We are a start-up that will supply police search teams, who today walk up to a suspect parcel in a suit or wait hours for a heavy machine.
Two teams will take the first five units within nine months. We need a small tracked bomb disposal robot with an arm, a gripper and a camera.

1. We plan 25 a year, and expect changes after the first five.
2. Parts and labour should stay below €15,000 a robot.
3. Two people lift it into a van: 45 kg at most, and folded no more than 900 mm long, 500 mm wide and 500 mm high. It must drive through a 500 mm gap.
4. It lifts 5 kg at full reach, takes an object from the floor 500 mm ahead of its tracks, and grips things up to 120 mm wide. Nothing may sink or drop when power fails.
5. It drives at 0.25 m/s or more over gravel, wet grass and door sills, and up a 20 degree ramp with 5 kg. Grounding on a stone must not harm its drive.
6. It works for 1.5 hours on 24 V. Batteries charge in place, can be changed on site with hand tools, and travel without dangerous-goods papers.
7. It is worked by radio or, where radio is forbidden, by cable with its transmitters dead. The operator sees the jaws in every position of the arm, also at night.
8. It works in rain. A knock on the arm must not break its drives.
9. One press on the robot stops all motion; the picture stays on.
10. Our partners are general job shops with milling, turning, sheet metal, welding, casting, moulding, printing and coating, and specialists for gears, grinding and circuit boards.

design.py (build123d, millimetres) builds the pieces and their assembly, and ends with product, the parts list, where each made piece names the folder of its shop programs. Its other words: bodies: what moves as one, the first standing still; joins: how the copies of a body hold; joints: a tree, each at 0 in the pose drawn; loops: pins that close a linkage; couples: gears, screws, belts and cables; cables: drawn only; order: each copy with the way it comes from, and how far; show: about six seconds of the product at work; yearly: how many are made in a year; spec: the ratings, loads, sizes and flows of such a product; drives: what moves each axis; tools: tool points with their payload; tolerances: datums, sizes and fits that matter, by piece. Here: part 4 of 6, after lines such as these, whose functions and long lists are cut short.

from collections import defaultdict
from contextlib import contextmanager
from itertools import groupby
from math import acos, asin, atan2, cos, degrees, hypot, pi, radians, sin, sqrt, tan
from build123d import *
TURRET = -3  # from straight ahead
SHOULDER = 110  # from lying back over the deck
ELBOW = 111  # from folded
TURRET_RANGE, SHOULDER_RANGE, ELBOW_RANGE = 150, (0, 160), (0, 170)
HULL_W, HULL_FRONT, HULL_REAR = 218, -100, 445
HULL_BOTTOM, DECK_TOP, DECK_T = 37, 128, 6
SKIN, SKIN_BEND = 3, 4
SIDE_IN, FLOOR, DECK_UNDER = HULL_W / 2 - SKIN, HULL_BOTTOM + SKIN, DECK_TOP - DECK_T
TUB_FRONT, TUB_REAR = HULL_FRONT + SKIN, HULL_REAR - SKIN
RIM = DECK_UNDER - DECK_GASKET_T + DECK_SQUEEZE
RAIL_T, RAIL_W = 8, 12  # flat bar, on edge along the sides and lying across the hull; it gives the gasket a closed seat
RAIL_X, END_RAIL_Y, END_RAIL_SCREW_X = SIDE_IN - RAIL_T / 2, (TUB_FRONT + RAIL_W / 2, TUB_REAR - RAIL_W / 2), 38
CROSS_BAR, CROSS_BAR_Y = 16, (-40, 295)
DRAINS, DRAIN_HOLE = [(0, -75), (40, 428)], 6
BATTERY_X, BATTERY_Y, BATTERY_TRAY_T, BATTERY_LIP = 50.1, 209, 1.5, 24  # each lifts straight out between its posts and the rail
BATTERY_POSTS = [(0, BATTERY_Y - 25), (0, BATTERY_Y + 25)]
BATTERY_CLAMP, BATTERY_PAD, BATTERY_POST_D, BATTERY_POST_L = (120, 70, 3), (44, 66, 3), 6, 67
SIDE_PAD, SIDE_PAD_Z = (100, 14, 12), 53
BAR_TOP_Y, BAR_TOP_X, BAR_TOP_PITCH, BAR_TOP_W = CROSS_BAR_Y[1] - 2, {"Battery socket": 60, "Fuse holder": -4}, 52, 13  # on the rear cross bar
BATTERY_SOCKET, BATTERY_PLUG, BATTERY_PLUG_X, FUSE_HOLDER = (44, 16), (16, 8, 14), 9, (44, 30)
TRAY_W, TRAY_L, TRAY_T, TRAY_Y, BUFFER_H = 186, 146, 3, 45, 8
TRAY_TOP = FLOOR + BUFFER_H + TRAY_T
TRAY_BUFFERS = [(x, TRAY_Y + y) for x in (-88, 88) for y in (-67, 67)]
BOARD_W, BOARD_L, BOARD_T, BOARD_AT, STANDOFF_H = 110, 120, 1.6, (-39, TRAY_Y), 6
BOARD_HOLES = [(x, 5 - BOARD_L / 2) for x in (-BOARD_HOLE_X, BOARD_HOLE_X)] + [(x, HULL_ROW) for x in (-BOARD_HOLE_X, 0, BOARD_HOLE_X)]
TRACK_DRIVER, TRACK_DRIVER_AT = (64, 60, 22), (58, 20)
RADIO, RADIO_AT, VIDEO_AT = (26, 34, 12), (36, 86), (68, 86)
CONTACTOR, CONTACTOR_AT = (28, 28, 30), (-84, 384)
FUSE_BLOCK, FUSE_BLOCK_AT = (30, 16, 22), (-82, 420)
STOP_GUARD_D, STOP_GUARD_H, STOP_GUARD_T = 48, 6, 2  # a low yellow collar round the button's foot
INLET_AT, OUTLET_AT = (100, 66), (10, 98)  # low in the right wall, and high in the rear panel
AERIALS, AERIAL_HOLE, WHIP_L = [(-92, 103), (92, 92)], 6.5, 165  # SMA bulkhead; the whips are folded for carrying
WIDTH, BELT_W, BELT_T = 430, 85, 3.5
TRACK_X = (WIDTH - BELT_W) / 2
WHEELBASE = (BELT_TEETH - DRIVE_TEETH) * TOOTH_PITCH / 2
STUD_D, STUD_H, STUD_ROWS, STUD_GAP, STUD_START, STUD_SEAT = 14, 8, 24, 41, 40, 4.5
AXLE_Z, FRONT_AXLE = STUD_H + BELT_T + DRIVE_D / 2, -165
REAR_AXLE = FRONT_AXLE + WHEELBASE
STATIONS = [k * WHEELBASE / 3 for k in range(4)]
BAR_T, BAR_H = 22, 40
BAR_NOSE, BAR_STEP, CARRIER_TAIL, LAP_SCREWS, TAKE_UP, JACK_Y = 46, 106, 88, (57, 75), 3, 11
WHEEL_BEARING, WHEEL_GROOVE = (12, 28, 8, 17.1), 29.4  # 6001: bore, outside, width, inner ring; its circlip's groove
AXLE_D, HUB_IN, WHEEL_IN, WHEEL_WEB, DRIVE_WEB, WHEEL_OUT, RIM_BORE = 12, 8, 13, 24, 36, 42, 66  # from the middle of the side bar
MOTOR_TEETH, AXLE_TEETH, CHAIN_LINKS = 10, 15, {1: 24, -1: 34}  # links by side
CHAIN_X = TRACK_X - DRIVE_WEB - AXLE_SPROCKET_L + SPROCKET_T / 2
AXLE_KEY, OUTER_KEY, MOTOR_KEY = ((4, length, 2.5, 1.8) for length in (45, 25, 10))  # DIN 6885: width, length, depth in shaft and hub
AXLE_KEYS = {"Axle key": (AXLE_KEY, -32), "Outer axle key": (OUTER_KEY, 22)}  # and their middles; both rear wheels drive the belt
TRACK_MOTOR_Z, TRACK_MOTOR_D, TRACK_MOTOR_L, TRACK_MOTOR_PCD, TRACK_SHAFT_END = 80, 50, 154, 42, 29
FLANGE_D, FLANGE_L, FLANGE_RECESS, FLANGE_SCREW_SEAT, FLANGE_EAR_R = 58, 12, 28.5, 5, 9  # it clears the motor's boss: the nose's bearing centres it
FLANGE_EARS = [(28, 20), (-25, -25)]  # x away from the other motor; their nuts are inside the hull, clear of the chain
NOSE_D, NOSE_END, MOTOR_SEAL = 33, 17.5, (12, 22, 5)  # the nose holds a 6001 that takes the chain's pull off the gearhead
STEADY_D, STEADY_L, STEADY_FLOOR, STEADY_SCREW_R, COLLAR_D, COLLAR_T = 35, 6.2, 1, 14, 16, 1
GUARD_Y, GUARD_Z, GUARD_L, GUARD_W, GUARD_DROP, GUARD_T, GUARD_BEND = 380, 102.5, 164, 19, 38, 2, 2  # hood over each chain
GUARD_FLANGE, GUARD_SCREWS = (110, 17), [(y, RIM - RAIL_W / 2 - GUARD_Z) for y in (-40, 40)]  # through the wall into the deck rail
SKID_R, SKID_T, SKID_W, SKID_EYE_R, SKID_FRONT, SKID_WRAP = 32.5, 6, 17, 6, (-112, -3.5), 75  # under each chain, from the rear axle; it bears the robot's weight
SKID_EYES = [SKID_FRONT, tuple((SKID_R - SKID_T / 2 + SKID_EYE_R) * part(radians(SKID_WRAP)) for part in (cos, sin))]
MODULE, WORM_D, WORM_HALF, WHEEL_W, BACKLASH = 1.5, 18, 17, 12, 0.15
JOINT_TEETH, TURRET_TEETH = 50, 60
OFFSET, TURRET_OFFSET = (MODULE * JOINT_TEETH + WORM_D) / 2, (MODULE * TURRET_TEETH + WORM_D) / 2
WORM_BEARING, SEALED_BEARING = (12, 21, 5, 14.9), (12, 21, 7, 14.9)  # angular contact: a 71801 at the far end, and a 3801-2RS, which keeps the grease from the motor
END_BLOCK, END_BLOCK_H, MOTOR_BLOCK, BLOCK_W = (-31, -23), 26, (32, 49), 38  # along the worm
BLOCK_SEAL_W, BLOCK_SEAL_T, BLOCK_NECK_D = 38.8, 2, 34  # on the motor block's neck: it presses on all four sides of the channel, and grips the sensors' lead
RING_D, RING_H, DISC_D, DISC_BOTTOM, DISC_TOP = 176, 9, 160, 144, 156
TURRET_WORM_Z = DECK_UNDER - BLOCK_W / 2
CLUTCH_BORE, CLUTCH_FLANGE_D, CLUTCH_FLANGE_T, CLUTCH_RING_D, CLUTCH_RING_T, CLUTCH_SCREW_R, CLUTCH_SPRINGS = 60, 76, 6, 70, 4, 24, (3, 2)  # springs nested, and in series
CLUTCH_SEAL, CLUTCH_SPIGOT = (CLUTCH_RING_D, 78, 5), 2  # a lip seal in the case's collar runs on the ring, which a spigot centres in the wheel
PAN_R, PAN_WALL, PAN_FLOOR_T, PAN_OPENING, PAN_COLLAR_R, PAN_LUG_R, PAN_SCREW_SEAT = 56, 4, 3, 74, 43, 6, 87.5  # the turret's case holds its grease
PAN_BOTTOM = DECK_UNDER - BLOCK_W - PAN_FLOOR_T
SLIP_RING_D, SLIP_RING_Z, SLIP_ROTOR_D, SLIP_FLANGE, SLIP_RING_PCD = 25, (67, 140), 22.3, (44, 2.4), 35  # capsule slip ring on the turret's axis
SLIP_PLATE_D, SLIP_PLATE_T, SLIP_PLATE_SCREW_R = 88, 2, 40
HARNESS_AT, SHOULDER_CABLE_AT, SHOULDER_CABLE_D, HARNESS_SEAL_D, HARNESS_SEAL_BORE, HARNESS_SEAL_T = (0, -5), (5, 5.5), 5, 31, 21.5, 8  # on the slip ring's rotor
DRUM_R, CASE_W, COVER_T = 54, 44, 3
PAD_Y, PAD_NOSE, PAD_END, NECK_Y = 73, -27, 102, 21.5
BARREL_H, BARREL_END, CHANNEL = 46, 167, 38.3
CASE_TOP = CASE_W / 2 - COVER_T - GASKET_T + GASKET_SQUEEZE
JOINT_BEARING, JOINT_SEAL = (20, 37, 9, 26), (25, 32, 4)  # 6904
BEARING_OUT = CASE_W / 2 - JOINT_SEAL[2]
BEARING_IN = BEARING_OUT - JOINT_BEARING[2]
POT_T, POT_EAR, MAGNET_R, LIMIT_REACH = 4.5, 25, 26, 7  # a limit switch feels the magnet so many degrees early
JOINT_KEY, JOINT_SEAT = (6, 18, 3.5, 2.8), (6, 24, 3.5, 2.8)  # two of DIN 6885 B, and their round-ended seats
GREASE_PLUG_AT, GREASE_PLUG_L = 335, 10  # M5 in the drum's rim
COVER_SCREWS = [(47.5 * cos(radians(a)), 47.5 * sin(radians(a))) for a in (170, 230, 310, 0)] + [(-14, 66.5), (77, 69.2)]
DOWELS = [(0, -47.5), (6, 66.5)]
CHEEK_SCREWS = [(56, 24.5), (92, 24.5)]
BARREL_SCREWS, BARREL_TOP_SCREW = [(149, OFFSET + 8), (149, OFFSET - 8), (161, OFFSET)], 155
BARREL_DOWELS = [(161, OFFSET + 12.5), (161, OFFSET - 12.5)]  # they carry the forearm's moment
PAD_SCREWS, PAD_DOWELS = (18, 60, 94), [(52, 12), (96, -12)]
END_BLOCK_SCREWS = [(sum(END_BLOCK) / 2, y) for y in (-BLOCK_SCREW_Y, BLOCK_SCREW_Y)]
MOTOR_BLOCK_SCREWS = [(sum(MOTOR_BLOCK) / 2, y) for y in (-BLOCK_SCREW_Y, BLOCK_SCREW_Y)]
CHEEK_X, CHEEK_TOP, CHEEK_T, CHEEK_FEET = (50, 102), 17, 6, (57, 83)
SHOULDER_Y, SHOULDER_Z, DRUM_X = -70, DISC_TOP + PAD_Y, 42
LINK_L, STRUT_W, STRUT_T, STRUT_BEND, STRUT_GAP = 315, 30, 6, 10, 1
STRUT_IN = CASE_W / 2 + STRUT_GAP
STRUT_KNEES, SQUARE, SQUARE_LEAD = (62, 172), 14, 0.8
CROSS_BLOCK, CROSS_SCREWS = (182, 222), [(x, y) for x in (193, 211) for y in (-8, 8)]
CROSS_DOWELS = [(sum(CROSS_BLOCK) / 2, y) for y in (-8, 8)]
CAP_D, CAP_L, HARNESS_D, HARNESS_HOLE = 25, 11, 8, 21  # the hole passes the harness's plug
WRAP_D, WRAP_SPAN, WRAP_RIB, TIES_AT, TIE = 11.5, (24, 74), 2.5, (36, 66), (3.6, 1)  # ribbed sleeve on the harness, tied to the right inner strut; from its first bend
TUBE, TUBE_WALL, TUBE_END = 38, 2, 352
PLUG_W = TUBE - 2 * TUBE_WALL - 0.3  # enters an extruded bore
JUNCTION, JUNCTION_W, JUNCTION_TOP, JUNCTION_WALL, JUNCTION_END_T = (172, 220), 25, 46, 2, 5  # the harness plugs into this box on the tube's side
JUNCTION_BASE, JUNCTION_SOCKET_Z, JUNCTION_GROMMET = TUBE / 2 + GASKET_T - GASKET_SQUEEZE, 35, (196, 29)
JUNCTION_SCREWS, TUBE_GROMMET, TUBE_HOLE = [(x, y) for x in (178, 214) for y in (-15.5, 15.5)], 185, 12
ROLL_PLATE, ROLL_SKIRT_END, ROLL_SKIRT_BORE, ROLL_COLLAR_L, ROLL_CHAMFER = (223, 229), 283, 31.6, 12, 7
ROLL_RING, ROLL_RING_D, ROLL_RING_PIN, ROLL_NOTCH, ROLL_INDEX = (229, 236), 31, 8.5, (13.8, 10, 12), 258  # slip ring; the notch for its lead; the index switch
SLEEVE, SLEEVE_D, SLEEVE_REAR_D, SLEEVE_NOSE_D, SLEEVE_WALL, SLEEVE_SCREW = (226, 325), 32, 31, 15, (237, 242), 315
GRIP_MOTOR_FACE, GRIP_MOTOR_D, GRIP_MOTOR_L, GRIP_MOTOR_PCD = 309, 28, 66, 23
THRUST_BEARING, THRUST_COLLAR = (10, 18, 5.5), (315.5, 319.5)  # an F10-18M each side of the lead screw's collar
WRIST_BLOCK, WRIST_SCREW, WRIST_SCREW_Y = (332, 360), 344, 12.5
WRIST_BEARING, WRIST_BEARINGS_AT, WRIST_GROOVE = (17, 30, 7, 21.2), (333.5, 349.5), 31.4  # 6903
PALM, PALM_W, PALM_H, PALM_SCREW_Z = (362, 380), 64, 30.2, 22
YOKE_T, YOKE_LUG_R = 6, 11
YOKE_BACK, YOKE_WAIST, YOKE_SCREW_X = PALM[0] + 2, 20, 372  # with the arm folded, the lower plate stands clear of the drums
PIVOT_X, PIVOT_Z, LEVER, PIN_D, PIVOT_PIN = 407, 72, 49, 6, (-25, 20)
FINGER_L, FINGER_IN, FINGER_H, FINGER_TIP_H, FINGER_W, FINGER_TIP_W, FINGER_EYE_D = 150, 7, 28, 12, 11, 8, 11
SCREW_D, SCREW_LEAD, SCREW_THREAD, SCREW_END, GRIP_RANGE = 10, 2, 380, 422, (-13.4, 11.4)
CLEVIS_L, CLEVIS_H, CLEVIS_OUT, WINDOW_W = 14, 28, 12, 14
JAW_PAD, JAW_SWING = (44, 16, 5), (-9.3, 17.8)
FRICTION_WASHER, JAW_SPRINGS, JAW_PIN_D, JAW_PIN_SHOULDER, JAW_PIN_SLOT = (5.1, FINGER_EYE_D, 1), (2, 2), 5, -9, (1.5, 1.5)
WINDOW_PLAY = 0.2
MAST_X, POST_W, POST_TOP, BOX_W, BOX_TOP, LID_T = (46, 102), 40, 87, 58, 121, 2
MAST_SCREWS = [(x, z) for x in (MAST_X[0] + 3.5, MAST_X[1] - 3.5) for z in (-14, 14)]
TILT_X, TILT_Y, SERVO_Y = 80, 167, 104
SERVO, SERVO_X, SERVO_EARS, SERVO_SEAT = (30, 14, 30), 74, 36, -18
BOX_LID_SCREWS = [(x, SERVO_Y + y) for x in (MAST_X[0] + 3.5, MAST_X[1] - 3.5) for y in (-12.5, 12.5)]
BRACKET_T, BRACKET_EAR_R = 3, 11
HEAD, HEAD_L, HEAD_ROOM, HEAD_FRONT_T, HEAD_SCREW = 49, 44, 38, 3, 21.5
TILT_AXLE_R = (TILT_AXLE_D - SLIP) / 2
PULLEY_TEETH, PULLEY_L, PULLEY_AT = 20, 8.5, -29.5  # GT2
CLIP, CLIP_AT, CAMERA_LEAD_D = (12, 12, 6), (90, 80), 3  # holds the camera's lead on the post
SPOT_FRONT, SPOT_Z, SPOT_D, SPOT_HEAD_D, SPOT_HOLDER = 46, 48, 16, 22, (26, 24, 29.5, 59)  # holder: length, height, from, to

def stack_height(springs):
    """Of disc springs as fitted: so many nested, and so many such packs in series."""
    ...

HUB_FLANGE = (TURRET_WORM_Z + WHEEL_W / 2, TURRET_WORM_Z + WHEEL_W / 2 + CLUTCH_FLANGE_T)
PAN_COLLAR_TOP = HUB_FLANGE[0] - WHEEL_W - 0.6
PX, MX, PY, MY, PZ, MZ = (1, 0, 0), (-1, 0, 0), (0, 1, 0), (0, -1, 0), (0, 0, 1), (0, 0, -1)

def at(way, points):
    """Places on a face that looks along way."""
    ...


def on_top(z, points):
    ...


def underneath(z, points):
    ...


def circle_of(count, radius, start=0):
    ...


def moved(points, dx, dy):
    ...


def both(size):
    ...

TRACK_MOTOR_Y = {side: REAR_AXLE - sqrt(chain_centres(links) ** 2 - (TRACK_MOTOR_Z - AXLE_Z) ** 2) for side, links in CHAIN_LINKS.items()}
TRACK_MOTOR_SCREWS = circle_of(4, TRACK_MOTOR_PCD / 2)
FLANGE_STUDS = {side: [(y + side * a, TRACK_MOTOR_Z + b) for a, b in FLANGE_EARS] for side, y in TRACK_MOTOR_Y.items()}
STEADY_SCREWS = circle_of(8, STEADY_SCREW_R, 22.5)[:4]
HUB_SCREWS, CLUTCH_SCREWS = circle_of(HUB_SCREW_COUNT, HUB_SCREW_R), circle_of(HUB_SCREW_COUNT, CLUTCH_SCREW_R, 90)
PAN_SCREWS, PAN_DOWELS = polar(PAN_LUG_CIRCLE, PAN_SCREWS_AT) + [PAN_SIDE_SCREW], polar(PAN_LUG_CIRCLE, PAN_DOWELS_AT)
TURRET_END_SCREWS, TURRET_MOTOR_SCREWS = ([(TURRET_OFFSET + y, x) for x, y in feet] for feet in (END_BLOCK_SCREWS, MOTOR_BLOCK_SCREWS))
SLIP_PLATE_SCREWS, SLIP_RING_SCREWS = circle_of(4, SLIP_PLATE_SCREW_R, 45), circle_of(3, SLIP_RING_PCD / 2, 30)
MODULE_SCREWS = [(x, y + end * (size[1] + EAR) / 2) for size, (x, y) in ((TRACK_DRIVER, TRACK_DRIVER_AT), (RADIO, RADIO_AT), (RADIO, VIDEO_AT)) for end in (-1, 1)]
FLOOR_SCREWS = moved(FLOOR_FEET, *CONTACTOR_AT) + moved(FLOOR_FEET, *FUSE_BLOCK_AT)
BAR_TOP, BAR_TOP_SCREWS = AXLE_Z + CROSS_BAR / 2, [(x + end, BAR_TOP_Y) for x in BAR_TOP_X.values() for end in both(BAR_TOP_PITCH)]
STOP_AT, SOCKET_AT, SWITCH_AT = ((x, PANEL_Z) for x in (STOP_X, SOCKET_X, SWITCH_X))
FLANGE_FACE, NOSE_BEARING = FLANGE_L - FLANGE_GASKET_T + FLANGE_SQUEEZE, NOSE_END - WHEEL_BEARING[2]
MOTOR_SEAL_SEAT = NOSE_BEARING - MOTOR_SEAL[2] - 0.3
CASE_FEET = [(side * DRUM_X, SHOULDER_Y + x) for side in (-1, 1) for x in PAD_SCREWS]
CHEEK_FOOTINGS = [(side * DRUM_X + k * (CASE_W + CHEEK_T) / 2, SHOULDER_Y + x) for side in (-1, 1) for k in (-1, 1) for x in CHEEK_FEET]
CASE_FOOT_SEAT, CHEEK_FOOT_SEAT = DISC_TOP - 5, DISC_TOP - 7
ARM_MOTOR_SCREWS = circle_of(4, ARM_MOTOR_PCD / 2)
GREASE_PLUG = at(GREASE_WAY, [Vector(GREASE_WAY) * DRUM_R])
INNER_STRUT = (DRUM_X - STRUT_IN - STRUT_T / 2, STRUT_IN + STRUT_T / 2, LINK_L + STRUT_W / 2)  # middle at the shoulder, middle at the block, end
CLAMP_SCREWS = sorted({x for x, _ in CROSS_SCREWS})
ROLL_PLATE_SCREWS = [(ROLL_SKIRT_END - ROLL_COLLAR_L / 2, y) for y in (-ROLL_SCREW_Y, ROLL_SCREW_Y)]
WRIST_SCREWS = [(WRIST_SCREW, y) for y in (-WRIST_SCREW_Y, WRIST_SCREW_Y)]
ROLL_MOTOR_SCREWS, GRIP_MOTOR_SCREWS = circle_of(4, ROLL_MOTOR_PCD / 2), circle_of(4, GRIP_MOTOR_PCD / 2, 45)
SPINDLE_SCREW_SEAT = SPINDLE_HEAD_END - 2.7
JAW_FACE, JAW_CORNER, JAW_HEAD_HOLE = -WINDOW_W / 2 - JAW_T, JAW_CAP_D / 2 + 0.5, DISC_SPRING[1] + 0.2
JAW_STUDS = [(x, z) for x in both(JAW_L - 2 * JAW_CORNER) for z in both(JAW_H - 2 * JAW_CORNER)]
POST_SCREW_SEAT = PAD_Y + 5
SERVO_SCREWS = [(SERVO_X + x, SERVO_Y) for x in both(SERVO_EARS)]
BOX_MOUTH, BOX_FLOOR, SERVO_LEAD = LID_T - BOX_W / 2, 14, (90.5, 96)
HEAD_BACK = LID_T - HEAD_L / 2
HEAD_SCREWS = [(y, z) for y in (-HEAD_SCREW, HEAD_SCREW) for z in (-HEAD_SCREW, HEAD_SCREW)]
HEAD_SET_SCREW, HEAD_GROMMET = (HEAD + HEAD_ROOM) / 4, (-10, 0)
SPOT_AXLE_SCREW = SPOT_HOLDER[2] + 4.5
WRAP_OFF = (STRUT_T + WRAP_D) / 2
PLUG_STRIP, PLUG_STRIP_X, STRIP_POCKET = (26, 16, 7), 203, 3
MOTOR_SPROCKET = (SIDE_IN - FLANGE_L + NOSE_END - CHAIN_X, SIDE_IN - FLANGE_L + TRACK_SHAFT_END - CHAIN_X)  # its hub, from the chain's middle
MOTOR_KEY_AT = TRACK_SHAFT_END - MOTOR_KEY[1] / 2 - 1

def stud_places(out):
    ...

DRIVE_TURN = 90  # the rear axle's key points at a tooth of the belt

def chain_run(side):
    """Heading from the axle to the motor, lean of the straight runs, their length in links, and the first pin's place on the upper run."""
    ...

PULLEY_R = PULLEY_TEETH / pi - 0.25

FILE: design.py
def make_tilt_belt():
    with BuildPart() as belt:
        with BuildSketch():
            SlotCenterToCenter(TILT_Y - SERVO_Y, 2 * PULLEY_R + 2.4, rotation=90)
            SlotCenterToCenter(TILT_Y - SERVO_Y, 2 * PULLEY_R, rotation=90, mode=Mode.SUBTRACT)
        extrude(amount=3, both=True)
    return belt.part


# ================================================================ where each copy sits, in the order of assembly
PLACES, BODIES = defaultdict(list), defaultdict(list, hull=[])
JOINS, JOINTS, COUPLES, LOOPS, DRIVES, ORDER = [], [], [], [], [], []
BENCH = [ORDER]  # the last is the group that is being built
SCREW_KINDS = {"Cap": "ISO4762", "Button": "ISO7380", "Countersunk": "ISO10642", "Set": "ISO4026"}
SCREWS_USED = {}
# These turn with wheels and joints, or ride on the belts; the other screws get thread-locking compound.
PATCHED = {"Button screw M4x8", "Button screw M5x10", "Button screw M6x12", "Cap screw M5x20", "Cap screw M6x16"}

WORLD, FLIP = Location(), Rot(180, 0, 0)
ALONG_X = Plane((0, 0, 0), x_dir=MY, z_dir=PX).location  # lays a turned piece along x
TURNTABLE = Rot(0, 0, TURRET)
SHOULDER_FRAME = TURNTABLE * Plane((0, SHOULDER_Y, SHOULDER_Z), x_dir=PY, z_dir=MX).location
LINK = SHOULDER_FRAME * Rot(0, 0, -SHOULDER)
ELBOW_FRAME = LINK * Pos(LINK_L, 0, 0) * Rot(0, 0, 180 + ELBOW)
FOREARM = ELBOW_FRAME * Pos(0, OFFSET, 0)
GRIPPER = FOREARM * Plane((0, 0, 0), x_dir=PX, z_dir=PY).location
CAMERA = ELBOW_FRAME * Pos(TILT_X, TILT_Y, 0)
TURRET_DRIVE = Plane((0, 0, TURRET_WORM_Z), x_dir=PY, z_dir=MZ).location
BARREL_MOUTH = Pos(BARREL_END, OFFSET, 0) * ALONG_X
JUNCTION_MOUTH = FOREARM * at(MX, [(JUNCTION[0], 0, JUNCTION_SOCKET_Z)])[0]
STRUT_RUN = LINK * Pos(STRUT_KNEES[0], 0, INNER_STRUT[0]) * Rot(0, -degrees(atan2(INNER_STRUT[1] - INNER_STRUT[0], STRUT_KNEES[1] - STRUT_KNEES[0])), 0)
REAR_PANEL = Plane((0, TUB_REAR, 0), x_dir=MX, z_dir=PY).location
SIDES = {1: "left", -1: "right"}  # the robot's own


def point(frame, *where):
    return [round(v, 4) for v in (frame * Pos(*where)).position]


def heading(frame, way=PZ):
    return [round(v, 6) + 0.0 for v in (frame * Pos(*way)).position - frame.position]


def within(frame, places):
    return [frame * place for place in places]


def copy_of(name, body, place):
    PLACES[name].append(place)
    BODIES[body].append(f"{name}-{len(PLACES[name])}")
    return BODIES[body][-1]


def put(name, body, places, way=PZ, travel=30, **words):
    """Copies of a piece and the steps that fit them; way is where each comes from, in its own frame."""
    places = [places] if isinstance(places, Location) else places
    copies = [(heading(place, way), copy_of(name, body, place)) for place in places]
    for source, same in groupby(sorted(copies), key=lambda copy: copy[0]):
        motion = words if "path" in words or "in_place" in words else {"from": source, "travel": travel, **words}
        BENCH[-1].append({"put": [copy for _, copy in same], **motion})
    return [copy for _, copy in copies]


def put_unit(fixed, moving, way=PZ, travel=30):
    """The two parts of a bought unit, each as name, body and place."""
    copies = [copy_of(*fixed), copy_of(*moving)]
    BENCH[-1].append({"put": copies, "from": heading(fixed[2], way), "travel": travel})
    return copies


def put_bearing(size, housing, shaft, place, way=PZ, travel=30):
    return put_unit((f"Bearing {size} outer ring", housing, place), (f"Bearing {size} inner ring", shaft, place), way, travel)


def screws(kind, d, length, body, places, **words):
    name = f"{kind} screw M{d}x{length}"
    SCREWS_USED[name] = f"{SCREW_KINDS[kind]} M{d}x{length}" + " with locking patch" * (name in PATCHED)
    return put(name, body, places, travel=length + 2, **words)


def join(copies, other, how):
    JOINS.extend([copy, other, how] for copy in copies)


@contextmanager
def aside(name, source, travel=None, **words):
    """A group that is built on the bench and then goes in as one."""
    BENCH.append([])
    yield
    ORDER.append({"group": name, "steps": BENCH.pop()})
    BENCH[-1].append({"put": ["@" + name], **({"from": source, "travel": travel} if travel else {"path": source}), **words})


def keyed(shaft, d, key, z):
    """Where a key lies in its seat."""
    return shaft * Plane((d / 2 - key[2], 0, z), x_dir=PZ, z_dir=PX).location


def hinge(name, on, moves, frame, way=PZ, **words):
    JOINTS.append({"name": name, "type": "hinge", "on": on, "moves": moves, "at": point(frame, 0, 0, 0), "axis": heading(frame, way), **words})


def drive(joint, motor, rated, peak, speed, brake):
    DRIVES.append({"joint": joint, "by": motor, "rated": rated, "peak": peak, "speed": speed, "brake": brake})


# ---------------------------------------------------------------- hull and tracks
def lay_hull():
    tub, = put("Hull tub", "hull", WORLD)
    for side in SIDES:
        nuts = at((-side, 0, 0), [(side * SIDE_IN, y, z) for y, z in moved(SKID_EYES, REAR_AXLE, AXLE_Z)])
        join(put("Clinch nut", "hull", nuts, path=[[-side * 10, 0, 0], [0, 0, 90]]), tub, "press")
    join(put("Cross bar", "hull", [Pos(0, y, AXLE_Z) for y in CROSS_BAR_Y], travel=90), tub, "weld")
    rails = put("Deck rail", "hull", [Pos(side * RAIL_X, 0, RIM) for side in SIDES])
    join(rails, tub, "weld")
    across = put("End rail", "hull", [Pos(0, y, RIM) for y in END_RAIL_Y]) + put("Seam rail", "hull", Pos(0, 0, RIM - RAIL_T))
    for rail in rails:
        join(across, rail, "weld")
    for name, place, rail in (("Front plate", Plane((0, TUB_FRONT, 0), x_dir=PX, z_dir=MY).location, across[0]), ("Rear panel", REAR_PANEL, across[1])):
        plate = put(name, "hull", place)
        join(plate, tub, "weld")
        join(plate, rail, "weld")  # from below, so the gasket's seat stays flat
    put("Drain valve", "hull", underneath(HULL_BOTTOM, DRAINS), travel=10)
    for side, name in SIDES.items():
        wall = Plane((side * HULL_W / 2, REAR_AXLE, AXLE_Z), x_dir=(0, side, 0), z_dir=(side, 0, 0)).location
        join(put("Clinch stud", "hull", at((-side, 0, 0), [(side * HULL_W / 2, y, z) for y, z in FLANGE_STUDS[side]]), MZ), tub, "press")
        put("Axle steady", "hull", wall)
        # Tightened once the axle has centred the steady.
        screws("Button", 3, 8, "hull", within(wall, underneath(-SKIN, STEADY_SCREWS)), path=[[-side * 30, 0, 0], [0, -30, 0], [0, 0, 90]])
        put_bearing(6801, "hull", f"{name} track", wall * Pos(0, 0, STEADY_FLOOR))
    guard, socket, switch = within(REAR_PANEL, on_top(SKIN, [STOP_AT, SOCKET_AT, SWITCH_AT]))
    stop = guard * Pos(0, 0, STOP_GUARD_T)
    put("Stop guard", "hull", guard)
    put_unit(("Stop button", "hull", stop), ("Stop button head", "hull", stop), travel=60)
    for name, place in (("Main switch", switch), ("Tether socket", socket)):
        put(name, "hull", place, travel=40)
    put("Panel nut", "hull", within(REAR_PANEL, underneath(0, [STOP_AT, SOCKET_AT])))
    put("Switch nut", "hull", within(REAR_PANEL, underneath(0, [SWITCH_AT])), travel=35)
    vents = [Plane((-HULL_W / 2, *INLET_AT), x_dir=MY, z_dir=MX).location, REAR_PANEL * Pos(*OUTLET_AT, SKIN)]
    put("Vent", "hull", vents, travel=15)
    put("Vent nut", "hull", [vent * Pos(0, 0, -SKIN) * FLIP for vent in vents], travel=15)
    for (side, name), foot in zip(SIDES.items(), within(REAR_PANEL, on_top(SKIN, AERIALS))):
        body, folded = f"{name} aerial", foot * Rot(0, 0, 90 - 90 * side)
        swivel = put_unit(("Aerial", "hull", foot * Rot(0, 0, 45 - 45 * side)), ("Aerial whip", body, folded))
        hinge(body, "hull", body, foot, (0, 0, side), range=[0, 90], holds_by=swivel, **({"after": {"left aerial": 90}} if side < 0 else {}))
    put("Aerial nut", "hull", within(REAR_PANEL, underneath(0, AERIALS)), travel=15)


def track_frame(side):
    return Plane((side * TRACK_X, FRONT_AXLE, AXLE_Z), x_dir=PY, z_dir=(side, 0, 0)).location


def lay_track_motor(side):
    """Returns the motor, its shaft."""
    name, rotor = SIDES[side], f"{SIDES[side]} motor"
    face = Plane((side * (SIDE_IN - FLANGE_L), TRACK_MOTOR_Y[side], TRACK_MOTOR_Z), x_dir=PY, z_dir=(side, 0, 0)).location
    toward, lean, run, first = chain_run(side)
    shaft = face * Rot(0, 0, toward + 90 - degrees(lean) + (run - first) * 360 / MOTOR_TEETH)
    mount = face * Rot(0, 0, 90 - 90 * side)
    with aside(f"{name} track motor", [[-side * 32, 0, 0], [0, 0, 90]]):
        motor = put_unit(("Track motor", "hull", mount), ("Track motor shaft", rotor, shaft))
        flange, = put("Motor flange", "hull", mount, travel=40)
        join(put("Motor shaft seal", "hull", mount * Pos(0, 0, MOTOR_SEAL_SEAT + MOTOR_SEAL[2]) * FLIP, MZ), flange, "press")
        put_bearing(6001, "hull", rotor, mount * Pos(0, 0, NOSE_BEARING))
        screws("Cap", 4, 12, "hull", within(mount, on_top(FLANGE_SCREW_SEAT, TRACK_MOTOR_SCREWS)))
        put("Flange gasket", "hull", mount * Pos(0, 0, FLANGE_FACE))
    # These are tightened last, with the chain drawn taut.
    for nut, (ear, _) in zip(within(mount, underneath(0, FLANGE_EARS)), FLANGE_EARS):
        path = [[-side * 20, 0, 0], [0, side * ear / 2, 0], [0, 0, 90]]
        put("Washer M6", "hull", nut, path=path)
        put("Locking nut M6", "hull", nut * Pos(0, 0, 1.6), path=path)
    put("Motor key", rotor, keyed(shaft, 12, MOTOR_KEY, MOTOR_KEY_AT), travel=8)
    sprocket, = put("Motor sprocket", rotor, shaft * Pos(0, 0, NOSE_END - MOTOR_SPROCKET[0]))
    end_screw(rotor, shaft * Pos(0, 0, TRACK_SHAFT_END), 5)
    hinge(rotor, "hull", rotor, face, (0, 0, side))
    return motor + [sprocket]


def end_screw(body, place, d=6):
    thick, length = {5: (1.2, 10), 6: (1.6, 12)}[d]
    put(f"Large washer M{d}", body, place)
    screws("Button", d, length, body, place * Pos(0, 0, thick))


def lay_track(side):
    name, frame = SIDES[side], track_frame(side)
    *motor, motor_sprocket = lay_track_motor(side)
    axles = [(f"{name} axle {k + 1}", frame * Pos(x, 0, 0)) for k, x in enumerate(STATIONS[:-1])]
    driven, rear = f"{name} track", frame * Pos(WHEELBASE, 0, 0) * Rot(0, 0, DRIVE_TURN)
    bolts = [(y - FRONT_AXLE, 0) for y in CROSS_BAR_Y]
    skid = Plane((side * (HULL_W + SKID_W) / 2 - SKID_W / 2, REAR_AXLE, AXLE_Z), x_dir=PY, z_dir=PX).location
    put("Chain skid", "hull", skid, (0, 0, side))
    screws("Button", 5, 25, "hull", at((side, 0, 0), [(side * (HULL_W / 2 + SKID_W), y, z) for y, z in moved(SKID_EYES, REAR_AXLE, AXLE_Z)]))
    put("Bar spacer", "hull", within(frame, underneath(-BAR_T / 2, bolts)), MZ)
    with aside(f"{name} side bar", heading(frame), 80):
        put("Side bar", "hull", frame)
        with aside(f"{name} idler", heading(frame), 30):
            put("Idler carrier", "hull", frame)
            jack = frame * Pos(0, JACK_Y, BAR_T / 4) * ALONG_X
            with aside(f"{name} jack screw", heading(jack), 30):
                put("Jack screw", "hull", jack * Pos(0, 0, BAR_STEP - 3.5))
                put("Lock nut M5", "hull", jack * Pos(0, 0, CARRIER_TAIL), MZ)
        laps = within(frame, on_top(BAR_T / 2, [(x, 0) for x in LAP_SCREWS]))
        put("Washer M6", "hull", laps)
        screws("Cap", 6, 20, "hull", [lap * Pos(0, 0, 1.6) for lap in laps])
        for body, axle in axles + [(driven, rear)]:
            for z in (-WHEEL_BEARING[2], 0):
                put_bearing(6001, "hull", body, axle * Pos(0, 0, z))
            put("Circlip 28", "hull", axle * Pos(0, 0, WHEEL_BEARING[2]))
            hinge(body, "hull", body, axle, (0, 0, side))
        inner_wheels = []
        for body, axle in axles:
            put("Wheel axle", body, axle, MZ, 60)
            inner_wheels += put("Road wheel", body, axle * FLIP)
            end_screw(body, axle * FLIP * Pos(0, 0, WHEEL_WEB))
        with aside(f"{name} drive axle", heading(rear, MZ), 70):
            put("Drive axle", driven, rear)
            put("Axle key", driven, keyed(rear, AXLE_D, *AXLE_KEYS["Axle key"]))
            axle_sprocket, = put("Axle sprocket", driven, rear * Pos(0, 0, CHAIN_X - TRACK_X), travel=100)
            drive_wheel, = put("Drive wheel", driven, rear * FLIP, MZ, 80)
        put("Outer axle key", driven, keyed(rear, AXLE_D, *AXLE_KEYS["Outer axle key"]), path=[[3 * v for v in heading(rear, PX)], [side * 30, 0, 0]])
    screws("Cap", 8, 90, "hull", within(frame, on_top(BAR_T / 2, bolts)))
    chain, = put(f"{name.capitalize()} chain", "hull", frame * Pos(WHEELBASE, 0, CHAIN_X - TRACK_X) * Rot(0, 0, chain_run(side)[0]), in_place="wound")
    hood = Pos(side * HULL_W / 2, GUARD_Y, GUARD_Z) * Rot(0, 0, 90 - 90 * side)
    put("Chain guard", "hull", hood, travel=50)
    screws("Button", 3, 12, "hull", within(hood, at(PX, [(GUARD_T, y, z) for y, z in GUARD_SCREWS])))
    with aside(f"{name} belt", heading(frame), 110):
        loop = Pos((side - 1) * TRACK_X, 0, 0) * track_frame(1)
        belt, = put("Track belt", "hull", loop)
        put("Stud", "hull", within(loop, stud_places(BELT_T)), travel=10)
        screws("Button", 4, 8, "hull", within(loop, stud_places(BELT_T + STUD_SEAT)))
    for body, axle in axles:
        put("Road wheel", body, axle, travel=45)
        end_screw(body, axle * Pos(0, 0, WHEEL_WEB))
    put("Drive wheel", driven, rear, travel=45)
    end_screw(driven, rear * Pos(0, 0, DRIVE_WEB), 5)
    COUPLES.append({"follows": f"{name} motor", "drive": driven, "between": [motor_sprocket, axle_sprocket], "belt": chain})
    COUPLES.extend({"follows": body, "drive": driven, "between": [wheel, drive_wheel], "belt": belt} for (body, _), wheel in zip(axles, inner_wheels))
    drive(driven, motor, 12, 25, 430, True)


def lay_electrics():
    put("Contactor", "hull", Pos(*CONTACTOR_AT, FLOOR), travel=90)
    put("Fuse block", "hull", Pos(*FUSE_BLOCK_AT, FLOOR), travel=90)
    screws("Countersunk", 3, 8, "hull", underneath(HULL_BOTTOM, FLOOR_SCREWS))
    for name, x in BAR_TOP_X.items():
        put(name, "hull", Pos(x, BAR_TOP_Y, BAR_TOP), travel=70)
    screws("Button", 3, 6, "hull", on_top(BAR_TOP + 2, BAR_TOP_SCREWS))
    put("Rubber buffer", "hull", on_top(FLOOR, TRAY_BUFFERS), travel=90)
    screws("Countersunk", 3, 6, "hull", underneath(HULL_BOTTOM, TRAY_BUFFERS))
    with aside("electronics tray", [[0, 0, 20], [0, -12, 0], [0, 0, 70]]):
        put("Board tray", "hull", Pos(0, 0, TRAY_TOP - TRAY_T))
        holes = moved(BOARD_HOLES, *BOARD_AT)
        put("Board standoff", "hull", on_top(TRAY_TOP, holes))
        put("Controller board", "hull", Pos(*BOARD_AT, TRAY_TOP + STANDOFF_H))
        screws("Button", 3, 5, "hull", on_top(TRAY_TOP + STANDOFF_H + BOARD_T, holes))
        for name, where in (("Track driver", TRACK_DRIVER_AT), ("Command radio", RADIO_AT), ("Video transmitter", VIDEO_AT)):
            put(name, "hull", Pos(*where, TRAY_TOP))
        screws("Button", 3, 5, "hull", on_top(TRAY_TOP + 2, MODULE_SCREWS))
    screws("Button", 3, 6, "hull", on_top(TRAY_TOP, TRAY_BUFFERS))


def lay_batteries():
    """With the rear deck off, their plugs pulled and the clamp's two screws out, they lift straight up."""
    put("Battery tray", "hull", Pos(0, BATTERY_Y, FLOOR), travel=90)
    shelf = FLOOR + BATTERY_TRAY_T
    put("Battery post", "hull", on_top(shelf, BATTERY_POSTS), travel=90)
    screws("Countersunk", 3, 12, "hull", underneath(HULL_BOTTOM, BATTERY_POSTS))
    for side in SIDES:
        wall = Plane((side * SIDE_IN, BATTERY_Y, SIDE_PAD_Z), x_dir=PY, z_dir=(-side, 0, 0)).location
        join(put("Side pad", "hull", wall, path=[[-side * 14, 0, 0], [0, 0, 90]]), "Hull tub-1", "glue")
        put("Battery", "hull", Pos(side * BATTERY_X, BATTERY_Y, shelf) * Rot(0, 0, 90 - side * 90), travel=90)
    with aside("battery clamp", PZ, 30):
        under = Pos(0, BATTERY_Y, shelf + BATTERY_POST_L)
        clamp, = put("Battery clamp", "hull", under)
        join(put("Battery pad", "hull", within(under, underneath(0, [(x, 0) for x in both(BATTERY_CLAMP[0] - BATTERY_PAD[0] - 4)]))), clamp, "glue")
    screws("Cap", 3, 10, "hull", on_top(shelf + BATTERY_POST_L + BATTERY_CLAMP[2], BATTERY_POSTS))
    plugs = [(BAR_TOP_X["Battery socket"] + side * BATTERY_PLUG_X, BAR_TOP_Y) for side in SIDES]
    join(put("Battery plug", "hull", on_top(BAR_TOP + BATTERY_SOCKET[1], plugs), travel=12), "Battery socket-1", "press")


# ---------------------------------------------------------------- worm drives
def lay_worm(name, body, frame, teeth, wheel_angle, motor_name, feet=WORLD):
    """Motor, worm and its two blocks; frame is at the wheel's middle. Returns the motor, its shaft and the worm."""
    # Shims behind the far bearing take up the worm's end play; they are left out
    line = frame * Pos(0, (MODULE * teeth + WORM_D) / 2, 0)
    still, rotor = line * ALONG_X, f"{name} worm"
    turning, face = still * Rot(0, 0, teeth * (wheel_angle - 90) % 360), Pos(0, 0, MOTOR_BLOCK[1]) * FLIP
    mount, = put("Motor block", body, line)
    join(put("Block seal", body, still * Pos(0, 0, MOTOR_BLOCK[1] - BLOCK_SEAL_T), travel=10), mount, "glue")
    motor = put_unit((motor_name, body, still * face), (f"{motor_name} shaft", rotor, turning * face), MZ)
    screws("Cap", 3, 25, body, within(still, underneath(MOTOR_BLOCK[0], ARM_MOTOR_SCREWS)))
    put_bearing(3801, body, rotor, still * Pos(0, 0, MOTOR_BLOCK[0]), MZ)
    worm = put("Worm", rotor, turning, MZ)
    put_bearing(71801, body, rotor, still * Pos(0, 0, END_BLOCK[1] - WORM_BEARING[2]), MZ)
    put("End block", body, line * feet, MX)
    hinge(rotor, body, rotor, still)
    return motor + worm


LIMITS = {joint: (LIMIT_REACH - low, -LIMIT_REACH - high) for joint, (low, high) in (("shoulder", SHOULDER_RANGE), ("elbow", ELBOW_RANGE))}
LIMITS["turret"] = both(2 * (TURRET_RANGE + LIMIT_REACH))


def lay_gear_case(name, joint, body, frame, angle):
    """One of three alike; its shaft belongs to the lower link. Returns the case, the motor and its shaft."""
    side, shaft = CASE_W / 2, frame * Rot(0, 0, -angle)
    case, = put("Gear case", body, frame)
    join(put("Joint seal", body, frame * Pos(0, 0, -BEARING_OUT) * FLIP), case, "press")
    put_bearing(6904, body, "link", frame * Pos(0, 0, -BEARING_OUT), travel=45)
    floor = frame * Pos(0, 0, -BEARING_IN)
    put_unit(("Joint potentiometer", body, floor), ("Joint potentiometer rotor", "link", floor * Rot(0, 0, -angle)), travel=35)
    screws("Cap", 2.5, 6, body, within(floor, on_top(1.5, circle_of(2, POT_EAR, 90))))
    join(put("Limit switch", body, [floor * Rot(0, 0, a) * Pos(MAGNET_R, 0, 0) for a in LIMITS[joint]], travel=35), case, "glue")
    join(put("Dowel 4x12", body, within(frame, on_top(CASE_TOP - 9, DOWELS))), case, "press")
    with aside(f"{name} gears", heading(frame), 55):  # a throated wheel meshes from the side, so both go in together
        *motor, worm = lay_worm(name, body, frame, JOINT_TEETH, -angle, "Arm motor")
        with aside(f"{name} wheel", heading(frame, MY), 15):
            put("Joint shaft", "link", shaft)
            put("Joint key", "link", [keyed(shaft * Rot(0, 0, a), JOINT_BEARING[0], JOINT_KEY, 0) for a in (0, 180)])
            wheel, = put("Joint wheel", "link", shaft, travel=45)
            join(put("Joint magnet", "link", shaft * Pos(MAGNET_R, 0, POT_T - BEARING_IN), MZ), wheel, "glue")
    screws("Countersunk", 3, 10, body, within(frame, underneath(-side, moved(END_BLOCK_SCREWS, 0, OFFSET))))
    screws("Countersunk", 4, 10, body, within(frame, underneath(-side, moved(MOTOR_BLOCK_SCREWS, 0, OFFSET))))
    put("Cover gasket", body, frame * Pos(0, 0, CASE_TOP))
    with aside(f"{name} cover", heading(frame), 30):
        cover, = put("Case cover", body, frame)
        join(put("Joint seal", body, frame * Pos(0, 0, BEARING_OUT)), cover, "press")
        put_bearing(6904, body, "link", frame * Pos(0, 0, BEARING_IN), MZ)
    screws("Countersunk", 3, 10, body, within(frame, on_top(side, COVER_SCREWS)))
    screws("Countersunk", 4, 10, body, within(frame, on_top(side, moved(MOTOR_BLOCK_SCREWS, 0, OFFSET))))
    screws("Set", 5, GREASE_PLUG_L, body, within(frame, GREASE_PLUG))  # filled through here with 25 g of stiff polyglycol gear grease, NLGI 2
    put("Seal ring", "link", [shaft, shaft * FLIP], travel=15)
    COUPLES.append({"follows": f"{name} worm", "drive": joint, "ratio": -JOINT_TEETH, "between": [worm, wheel]})
    return case, motor


def lay_barrel(body, frame, length, case, fillings):
    """Dowels and screws through a gear case's barrel and what fills it; these pieces were reamed together, and stay a set."""
    dowels = [put("Dowel 4x12", body, frame * place, travel=14) for side in (-1, 1) for place in at((0, 0, side), [(x, y, side * (CASE_W / 2 - 12)) for x, y in BARREL_DOWELS])]
    for filling in fillings:
        join(sum(dowels, []), filling, "press")
    join(dowels[0] + dowels[1], case, "press")
    top = at(PY, [(BARREL_TOP_SCREW, OFFSET + BARREL_H / 2, 0)])
    screws("Button", 4, length, body, within(frame, on_top(CASE_W / 2, BARREL_SCREWS) + underneath(-CASE_W / 2, BARREL_SCREWS) + top))


def hub_cap(place):
    """Clamps a strut on its square."""
    put("Hub cap", "link", place * Pos(0, 0, STRUT_IN + STRUT_T), travel=15)
    screws("Cap", 6, 16, "link", place * Pos(0, 0, STRUT_IN + STRUT_T + CAP_L - 6.5))


def lay_shoulder(side):
    """A gear case with its cheeks and two struts."""
    frame, half = SHOULDER_FRAME * Pos(0, 0, -side * DRUM_X), LINK * Rot(90 + 90 * side, 0, 0)
    case, motor = lay_gear_case(f"{SIDES[side]} shoulder", "shoulder", "turret", frame, SHOULDER)
    with aside(f"{SIDES[side]} case plug", heading(frame, PX), 30):
        plug = put("Case plug", "turret", frame * Pos(0, OFFSET, 0))
        put("Shoulder socket", "turret", frame * BARREL_MOUTH, travel=10)
    lay_barrel("turret", frame, 8, case, plug)
    join(put("Dowel 4x12", "turret", within(frame, at(PY, [(x, PAD_Y - 6, z) for x, z in PAD_DOWELS])), travel=10), case, "press")
    for face in (-1, 1):
        put("Cheek", "turret", frame * Pos(0, 0, face * (CASE_W + CHEEK_T) / 2), (0, 0, face))
        screws("Button", 3, 16, "turret", within(frame, at((0, 0, face), [(x, y, face * (CASE_W / 2 + CHEEK_T)) for x, y in CHEEK_SCREWS])))
    put("Inner strut", "link", half, MZ)
    hub_cap(half * Pos(0, 0, DRUM_X) * FLIP)
    put("Outer strut", "link", half)
    hub_cap(half * Pos(0, 0, DRUM_X))
    return motor

# ---------------------------------------------------------------- forearm
ROLL_SWITCH = FOREARM * Rot(45, 0, 0) * Pos(ROLL_INDEX, 0, (PLUG_W - ROLL_CHAMFER) / sqrt(2)) * Rot(0, 0, 90)


def lay_wrist():
    line = FOREARM * ALONG_X
    grip_face, roll_face = line * Pos(0, 0, GRIP_MOTOR_FACE), line * Pos(0, 0, ROLL_PLATE[0])
    put("Wrist spindle", "wrist", line)
    closing, opening = line * Pos(0, 0, THRUST_COLLAR[1]), line * Pos(0, 0, THRUST_COLLAR[0]) * FLIP
    thrust_bearing = lambda place, way: put_unit(("Thrust bearing housing washer", "wrist", place), ("Thrust bearing shaft washer", "grip screw", place), way)
    thrust_bearing(closing, MZ)
    screw, = put("Lead screw", "grip screw", line, MZ, 120)
    thrust_bearing(opening, PZ)  # it bears on the gearhead's housing, not on its shaft
    grip_motor = put_unit(("Grip motor", "wrist", grip_face), ("Grip motor shaft", "grip screw", grip_face), MZ)
    screws("Cap", 2.5, 25, "wrist", within(line, on_top(SPINDLE_SCREW_SEAT, GRIP_MOTOR_SCREWS)))
    sleeve, = put("Motor sleeve", "wrist", line, MZ, 100)
    screws("Countersunk", 3, 6, "wrist", [line * at((side, 0, 0), [(side * SLEEVE_D / 2, 0, SLEEVE_SCREW)])[0] for side in SIDES])
    join(put("Joint magnet", "wrist", within(line, at(PX, [(SLEEVE_REAR_D / 2 - 2.15, 0, ROLL_INDEX)])), travel=8), sleeve, "glue")
    with aside("wrist bearings", heading(line), 100):
        put("Wrist block", "forearm", FOREARM)
        put_bearing(6903, "forearm", "wrist", line * Pos(0, 0, WRIST_BEARINGS_AT[0]))
        between = line * Pos(0, 0, WRIST_BEARINGS_AT[0] + WRIST_BEARING[2])
        put("Wrist spacer", "forearm", between)
        put("Spindle spacer", "wrist", between)
        put_bearing(6903, "forearm", "wrist", line * Pos(0, 0, WRIST_BEARINGS_AT[1]))
        put("Circlip 30", "forearm", line * Pos(0, 0, WRIST_BEARINGS_AT[1] + WRIST_BEARING[2]))
    put("Palm block", "wrist", FOREARM, PX, 70)
    put("Palm nut", "wrist", line * Pos(0, 0, PALM[1]), travel=45)
    _, rotor = put_unit(("Roll slip ring", "forearm", line), ("Roll slip ring rotor", "wrist", line), MZ, 15)
    join([rotor], sleeve, "glue")
    with aside("roll motor", heading(line, MZ), 62):
        roll_motor = put_unit(("Roll motor", "forearm", roll_face), ("Roll motor shaft", "wrist", roll_face))
        plate, = put("Roll plate", "forearm", FOREARM, PX)
        screws("Countersunk", 3, 12, "forearm", within(line, on_top(ROLL_PLATE[1], ROLL_MOTOR_SCREWS)))
        join(put("Limit switch", "forearm", ROLL_SWITCH, travel=8), plate, "glue")  # the index, from which the encoder counts
    hinge("roll", "forearm", "wrist", line * Pos(0, 0, WRIST_SCREW))
    hinge("grip screw", "wrist", "grip screw", closing)
    drive("roll", roll_motor, 5, 8, 45, True)
    drive("grip", grip_motor, 920, 1400, 3.3, False)  # 150 N at each jaw; the screw locks itself
    return screw


def lay_jaw(body, tip, ahead):
    """Returns the friction washer that the springs press on the finger."""
    frame, washer_t = tip * Pos(0, 0, WINDOW_PLAY / 2), FRICTION_WASHER[2]
    washers = [put("Friction washer", body, end * Pos(0, 0, FINGER_TIP_H / 2), travel=8)[0] for end in (tip, tip * FLIP)]
    with aside(body, ahead, 30):
        jaw, = put("Jaw", body, frame)
        join(put("Jaw pad", body, frame * Plane((0, JAW_FACE, 0), x_dir=PX, z_dir=MY).location, travel=15), jaw, "glue")
        join(put("Jaw cap", body, within(frame, at(MY, [(x, JAW_FACE, z) for x, z in JAW_STUDS])), travel=12), jaw, "glue")
    put("Jaw spring", body, tip * Pos(0, 0, FINGER_TIP_H / 2 + washer_t), travel=12)
    put("Jaw pin", body, frame, travel=CLEVIS_H + 2)  # screwed home on its shoulder, with thread-locking compound
    return washers[0]


def lay_gripper(screw):
    middle = GRIPPER * Pos(PIVOT_X, 0, 0)
    crosshead, = put("Crosshead", "crosshead", middle, PX)
    flat = {f"{name} jaw": round(degrees(asin(-GRIP_RANGE[0] / LEVER)), 1) for name in SIDES.values()}
    JOINTS.append({"name": "grip", "type": "slide", "on": "wrist", "moves": "crosshead", "at": point(middle, 0, 0, 0), "axis": heading(middle, PX), "range": list(GRIP_RANGE), "after": flat})
    COUPLES.append({"follows": "grip screw", "drive": "grip", "ratio": -360 / SCREW_LEAD, "between": [screw, crosshead]})
    yokes = []
    for face in (GRIPPER, GRIPPER * FLIP):
        yokes += put("Yoke plate", "wrist", face * Pos(0, 0, PALM_H / 2))
        screws("Countersunk", 5, 16, "wrist", within(face, on_top(PALM_H / 2 + YOKE_T, [(YOKE_SCREW_X, y) for y in both(2 * PALM_SCREW_Z)])))
    for (side, name), half in zip(SIDES.items(), (middle, middle * FLIP)):
        body, pivot = f"{name} finger", half * Pos(0, PIVOT_Z, 0)
        tip, lever = pivot * Pos(FINGER_L, -FINGER_IN, 0), pivot * Pos(0, -LEVER, 0)
        upright = Rot(0, 90 - 90 * side, 0)
        with aside(body, heading(pivot, PX), 40):
            finger, = put("Finger", body, pivot)
            join(put("Finger bush", body, [end * Pos(0, 0, FINGER_H / 2) for end in (pivot, pivot * FLIP)], travel=12), finger, "press")
            washer = lay_jaw(f"{name} jaw", tip * upright, heading(tip, PX))
        pin = put("Pivot pin", "wrist", pivot * upright * Pos(0, 0, PIVOT_PIN[0]), travel=PIVOT_PIN[1] - PIVOT_PIN[0] + 4)
        for yoke in yokes:
            join(pin, yoke, "press")
        join(put("Lever pin", body, lever * Pos(0, 0, -FINGER_H / 2), travel=FINGER_H + 10), finger, "press")
        hinge(body, "wrist", body, pivot)
        hinge(f"{name} jaw", body, f"{name} jaw", tip, range=list(JAW_SWING), holds_by=[washer, finger])
        LOOPS.append({"between": ["crosshead", body], "type": "slot", "at": point(lever, 0, 0, 0), "axis": heading(lever), "along": heading(lever, PY)})


def lay_camera():
    frame = ELBOW_FRAME
    post, = put("Camera post", "forearm", frame, PY)
    join(put("Cable clip", "forearm", frame * Pos(*CLIP_AT, POST_W / 2), travel=10), post, "glue")
    screws("Cap", 5, 12, "forearm", within(frame, at(PY, [(x, POST_SCREW_SEAT, 0) for x in PAD_SCREWS[1:]])))
    servo = frame * Pos(TILT_X, SERVO_Y, 0)
    with aside("servo box", heading(frame, PY), 30):
        put("Servo box", "forearm", frame)
        seat = servo * Pos(0, 0, SERVO_SEAT) * FLIP
        motor = put_unit(("Tilt servo", "forearm", seat), ("Tilt servo shaft", "tilt pulley", seat), travel=45)
        screws("Cap", 2, 6, "forearm", within(frame, underneath(SERVO_SEAT - 1.6, SERVO_SCREWS)))
        servo_lid, = put("Servo lid", "forearm", frame * Pos(0, 0, -BOX_W / 2), MZ)
        join(put("Lead grommet", "forearm", within(frame, underneath(-BOX_W / 2, [SERVO_LEAD])), travel=10), servo_lid, "glue")
        screws("Cap", 2.5, 6, "forearm", within(frame, underneath(-BOX_W / 2, BOX_LID_SCREWS)))
    bracket, = put("Camera bracket", "forearm", frame, PY)
    screws("Cap", 3, 45, "forearm", within(frame, at(PY, [(x, BOX_TOP + BRACKET_T, z) for x, z in MAST_SCREWS])))
    join(put("Tilt bush", "forearm", [end * Pos(0, 0, BRACKET_T - BOX_W / 2) for end in (CAMERA, CAMERA * FLIP)], travel=8), bracket, "press")
    with aside("camera head", heading(CAMERA, PY), 45):
        head, = put("Camera head", "camera", CAMERA)
        join(put("Tilt ring", "camera", [end * Pos(0, 0, HEAD / 2) for end in (CAMERA, CAMERA * FLIP)], travel=8), head, "glue")
        eye = CAMERA * ALONG_X * Pos(0, 0, HEAD_L / 2 - HEAD_FRONT_T)
        put_unit(("Camera", "camera", eye), ("Camera lens", "camera", eye), MZ, 55)
        put("Lens bezel", "camera", eye * Pos(0, 0, HEAD_FRONT_T), travel=10)
    put("Tilt axle", "camera", CAMERA, MZ, 75)
    screws("Set", 3, 8, "camera", within(CAMERA, at(MX, [(-TILT_AXLE_R - 8, 0, HEAD_SET_SCREW)])))
    lid = CAMERA * Plane((HEAD_BACK, 0, 0), x_dir=PY, z_dir=MX).location
    put("Camera lid", "camera", lid)
    screws("Cap", 2.5, 6, "camera", within(lid, on_top(LID_T, HEAD_SCREWS)))
    put("Lid grommet", "camera", lid * Pos(*HEAD_GROMMET, LID_T), travel=10)
    put("Spot holder", "camera", CAMERA, travel=15)
    spot = CAMERA * Pos(SPOT_FRONT, 0, SPOT_Z) * ALONG_X
    put_unit(("Spot lamp", "camera", spot), ("Spot lamp lens", "camera", spot), travel=40)
    screws("Set", 3, 8, "camera", within(CAMERA, at(MY, [(0, -TILT_AXLE_R - 8, SPOT_AXLE_SCREW)])))
    screws("Set", 3, 4, "camera", within(CAMERA, at(MY, [(0, -SPOT_D / 2 - 4, SPOT_Z)])))
    pulleys = []
    for body, axle in (("tilt pulley", servo), ("camera", CAMERA)):
        hub = axle * Pos(0, 0, PULLEY_AT) * FLIP
        pulleys += put("Pulley", body, hub, travel=20)
        screws("Set", 3, 3, body, within(hub, at(PX, [(TILT_AXLE_R + 3, 0, PULLEY_L / 2)])))
    belt, = put("Tilt belt", "forearm", frame * Pos(TILT_X, (TILT_Y + SERVO_Y) / 2, PULLEY_AT - PULLEY_L / 2), in_place="wound")  # endless, slipped on with its pulleys
    hinge("tilt", "forearm", "camera", CAMERA, range=[-60, 60])
    hinge("tilt pulley", "forearm", "tilt pulley", servo)
    COUPLES.append({"follows": "tilt pulley", "drive": "tilt", "between": pulleys, "belt": belt})
    drive("tilt", motor, 0.5, 0.8, 45, False)


def lay_junction_box():
    """The leads of the forearm's motors come out through the tube's side, and are plugged in before the box is screwed down."""
    put("Tube grommet", "forearm", FOREARM * Pos(TUBE_GROMMET, 0, TUBE / 2), travel=10)
    put("Junction gasket", "forearm", FOREARM * Pos(0, 0, TUBE / 2))
    with aside("junction box", heading(FOREARM), 30):
        box, = put("Junction box", "forearm", FOREARM)
        join(put("Plug strip", "forearm", FOREARM * Pos(PLUG_STRIP_X, 0, JUNCTION_TOP - JUNCTION_WALL) * FLIP), box, "glue")
        put("Harness socket", "forearm", JUNCTION_MOUTH, travel=10)
        put("Large grommet", "forearm", within(FOREARM, at(PY, [(JUNCTION_GROMMET[0], JUNCTION_W / 2, JUNCTION_GROMMET[1])])), travel=10)
    screws("Button", 3, 5, "forearm", within(FOREARM, on_top(JUNCTION_BASE + JUNCTION_WALL, JUNCTION_SCREWS)))


def lay_forearm():
    case, motor = lay_gear_case("elbow", "elbow", "forearm", ELBOW_FRAME, ELBOW)
    screws("Button", 3, 10, "forearm", within(ELBOW_FRAME, on_top(CASE_W / 2, CHEEK_SCREWS) + underneath(-CASE_W / 2, CHEEK_SCREWS)))
    with aside("forearm tube", heading(FOREARM, PX), 30):
        fillings = put("Forearm tube", "forearm", FOREARM) + put("Tube liner", "forearm", FOREARM, MX)
        with aside("wrist", heading(FOREARM, PX), 215):
            screw = lay_wrist()
        walls = ROLL_PLATE_SCREWS + WRIST_SCREWS
        screws("Countersunk", 3, 6, "forearm", within(FOREARM, on_top(TUBE / 2, walls) + underneath(-TUBE / 2, walls)))
    lay_barrel("forearm", ELBOW_FRAME, 10, case, fillings)
    lay_junction_box()
    lay_gripper(screw)
    lay_camera()
    drive("elbow", motor, 40, 60, 15, True)


def lay_arm():
    """From the left shoulder across; each part is fastened before the next comes."""
    motor, left = lay_shoulder(1), LINK * FLIP
    with aside("cross block", heading(LINK), 60):
        cross, = put("Cross block", "link", LINK)
        join(put("Dowel 4x20", "link", [half * place for half in (LINK, left) for place in on_top(STRUT_IN + 2 * STRUT_T - 20, CROSS_DOWELS)], travel=12), cross, "press")
    screws("Button", 5, 20, "link", within(left, on_top(STRUT_IN + 2 * STRUT_T, CROSS_SCREWS)))
    with aside("forearm", heading(LINK), 60):
        lay_forearm()
    hub_cap(left * Pos(LINK_L, 0, 0))
    with aside("right shoulder", heading(LINK), 60):
        lay_shoulder(-1)
    screws("Button", 5, 20, "link", within(LINK, on_top(STRUT_IN + 2 * STRUT_T, CROSS_SCREWS)))
    hub_cap(LINK * Pos(LINK_L, 0, 0))
    turntable, = put("Turntable", "turret", TURNTABLE, MZ)
    join(put("Harness seal", "turret", TURNTABLE * Pos(0, 0, DISC_TOP - 2 - HARNESS_SEAL_T), MZ), turntable, "press")
    screws("Cap", 5, 12, "turret", within(TURNTABLE, underneath(CASE_FOOT_SEAT, CASE_FEET)))
    screws("Cap", 4, 16, "turret", within(TURNTABLE, underneath(CHEEK_FOOT_SEAT, CHEEK_FOOTINGS)))
    hinge("shoulder", "turret", "link", SHOULDER_FRAME, MZ, range=[a - SHOULDER for a in SHOULDER_RANGE])
    hinge("elbow", "link", "forearm", ELBOW_FRAME, range=[a - ELBOW for a in ELBOW_RANGE])
    # Both drums drive it, their motors kept in step by the encoders; a drive names one motor only
    drive("shoulder", motor, 70, 100, 10, True)


# ---------------------------------------------------------------- deck and turret
def lay_turret_drive():
    hub = TURRET_DRIVE * Rot(0, 0, -TURRET)
    with aside("turret drive", MZ, 45):  # teeth and trough are packed with 30 g of the joints' stiff grease
        case, = put("Turret case", "hull", WORLD)
        join(put("Clutch seal", "hull", Pos(0, 0, PAN_COLLAR_TOP - CLUTCH_SEAL[2]), travel=35), case, "press")
        with aside("turret gears", PZ, 45):
            *motor, worm = lay_worm("turret", "hull", TURRET_DRIVE, TURRET_TEETH, -TURRET, "Turret motor", FLIP)
            wheel, = put("Turret wheel", "turret", hub, heading(hub.inverse() * TURRET_DRIVE, MY), 15)
        screws("Countersunk", 3, 10, "hull", underneath(PAN_BOTTOM, TURRET_END_SCREWS))
        screws("Countersunk", 4, 10, "hull", underneath(PAN_BOTTOM, TURRET_MOTOR_SCREWS))
    screws("Cap", 4, 40, "hull", underneath(PAN_SCREW_SEAT, PAN_SCREWS))
    ring = HUB_FLANGE[0] - WHEEL_W - CLUTCH_RING_T
    put("Clutch ring", "turret", TURNTABLE * Pos(0, 0, ring), MZ)
    springs = within(TURNTABLE, underneath(ring, CLUTCH_SCREWS))
    put("Clutch spring", "turret", springs, travel=15)
    screws("Cap", 5, 20, "turret", [spring * Pos(0, 0, stack_height(CLUTCH_SPRINGS)) for spring in springs])  # set by torque until the wheel slips at its figure
    hinge("turret", "hull", "turret", Pos(0, 0, DECK_TOP), range=[a - TURRET for a in both(2 * TURRET_RANGE)])
    COUPLES.append({"follows": "turret worm", "drive": "turret", "ratio": -TURRET_TEETH, "between": [worm, wheel]})
    drive("turret", motor, 20, 30, 20, True)


def lay_harness():
    """The slip ring comes with its leads and their plugs, which go up through the turret and the cross block."""
    plate = PAN_BOTTOM - SLIP_PLATE_T
    with aside("slip ring", MZ, 80):
        put_unit(("Slip ring", "hull", WORLD), ("Slip ring rotor", "turret", TURNTABLE))
        put("Slip ring plate", "hull", Pos(0, 0, plate), travel=80)
        screws("Button", 3, 5, "hull", underneath(plate - SLIP_FLANGE[1], SLIP_RING_SCREWS))
    screws("Button", 3, 6, "hull", underneath(plate, SLIP_PLATE_SCREWS))
    for side in SIDES:
        put("Shoulder plug", "turret", SHOULDER_FRAME * Pos(0, 0, -side * DRUM_X) * BARREL_MOUTH * Rot(0, 0, -90 * side), travel=15)
    put("Harness plug", "forearm", JUNCTION_MOUTH, travel=12)
    put("Harness bush", "link", LINK * Pos(CROSS_BLOCK[0], 0, 0) * ALONG_X, MZ, 42)
    for grip in within(LINK, at(MY, [(x, 0.3 - HARNESS_HOLE / 2, 0) for x in CLAMP_SCREWS])):
        put_unit(("Cable grip screw", "link", grip), ("Cable grip tip", "link", grip), travel=10)
    wrap, = put("Harness wrap", "link", STRUT_RUN * Pos(WRAP_SPAN[0], 0, -WRAP_OFF) * ALONG_X, PX, 25)
    ties = put("Cable tie", "link", [STRUT_RUN * Plane((x, 0, 0), x_dir=PY, z_dir=PX).location for x in TIES_AT], in_place="tied")
    for held in (wrap, "Inner strut-2"):
        join(ties, held, "tie")
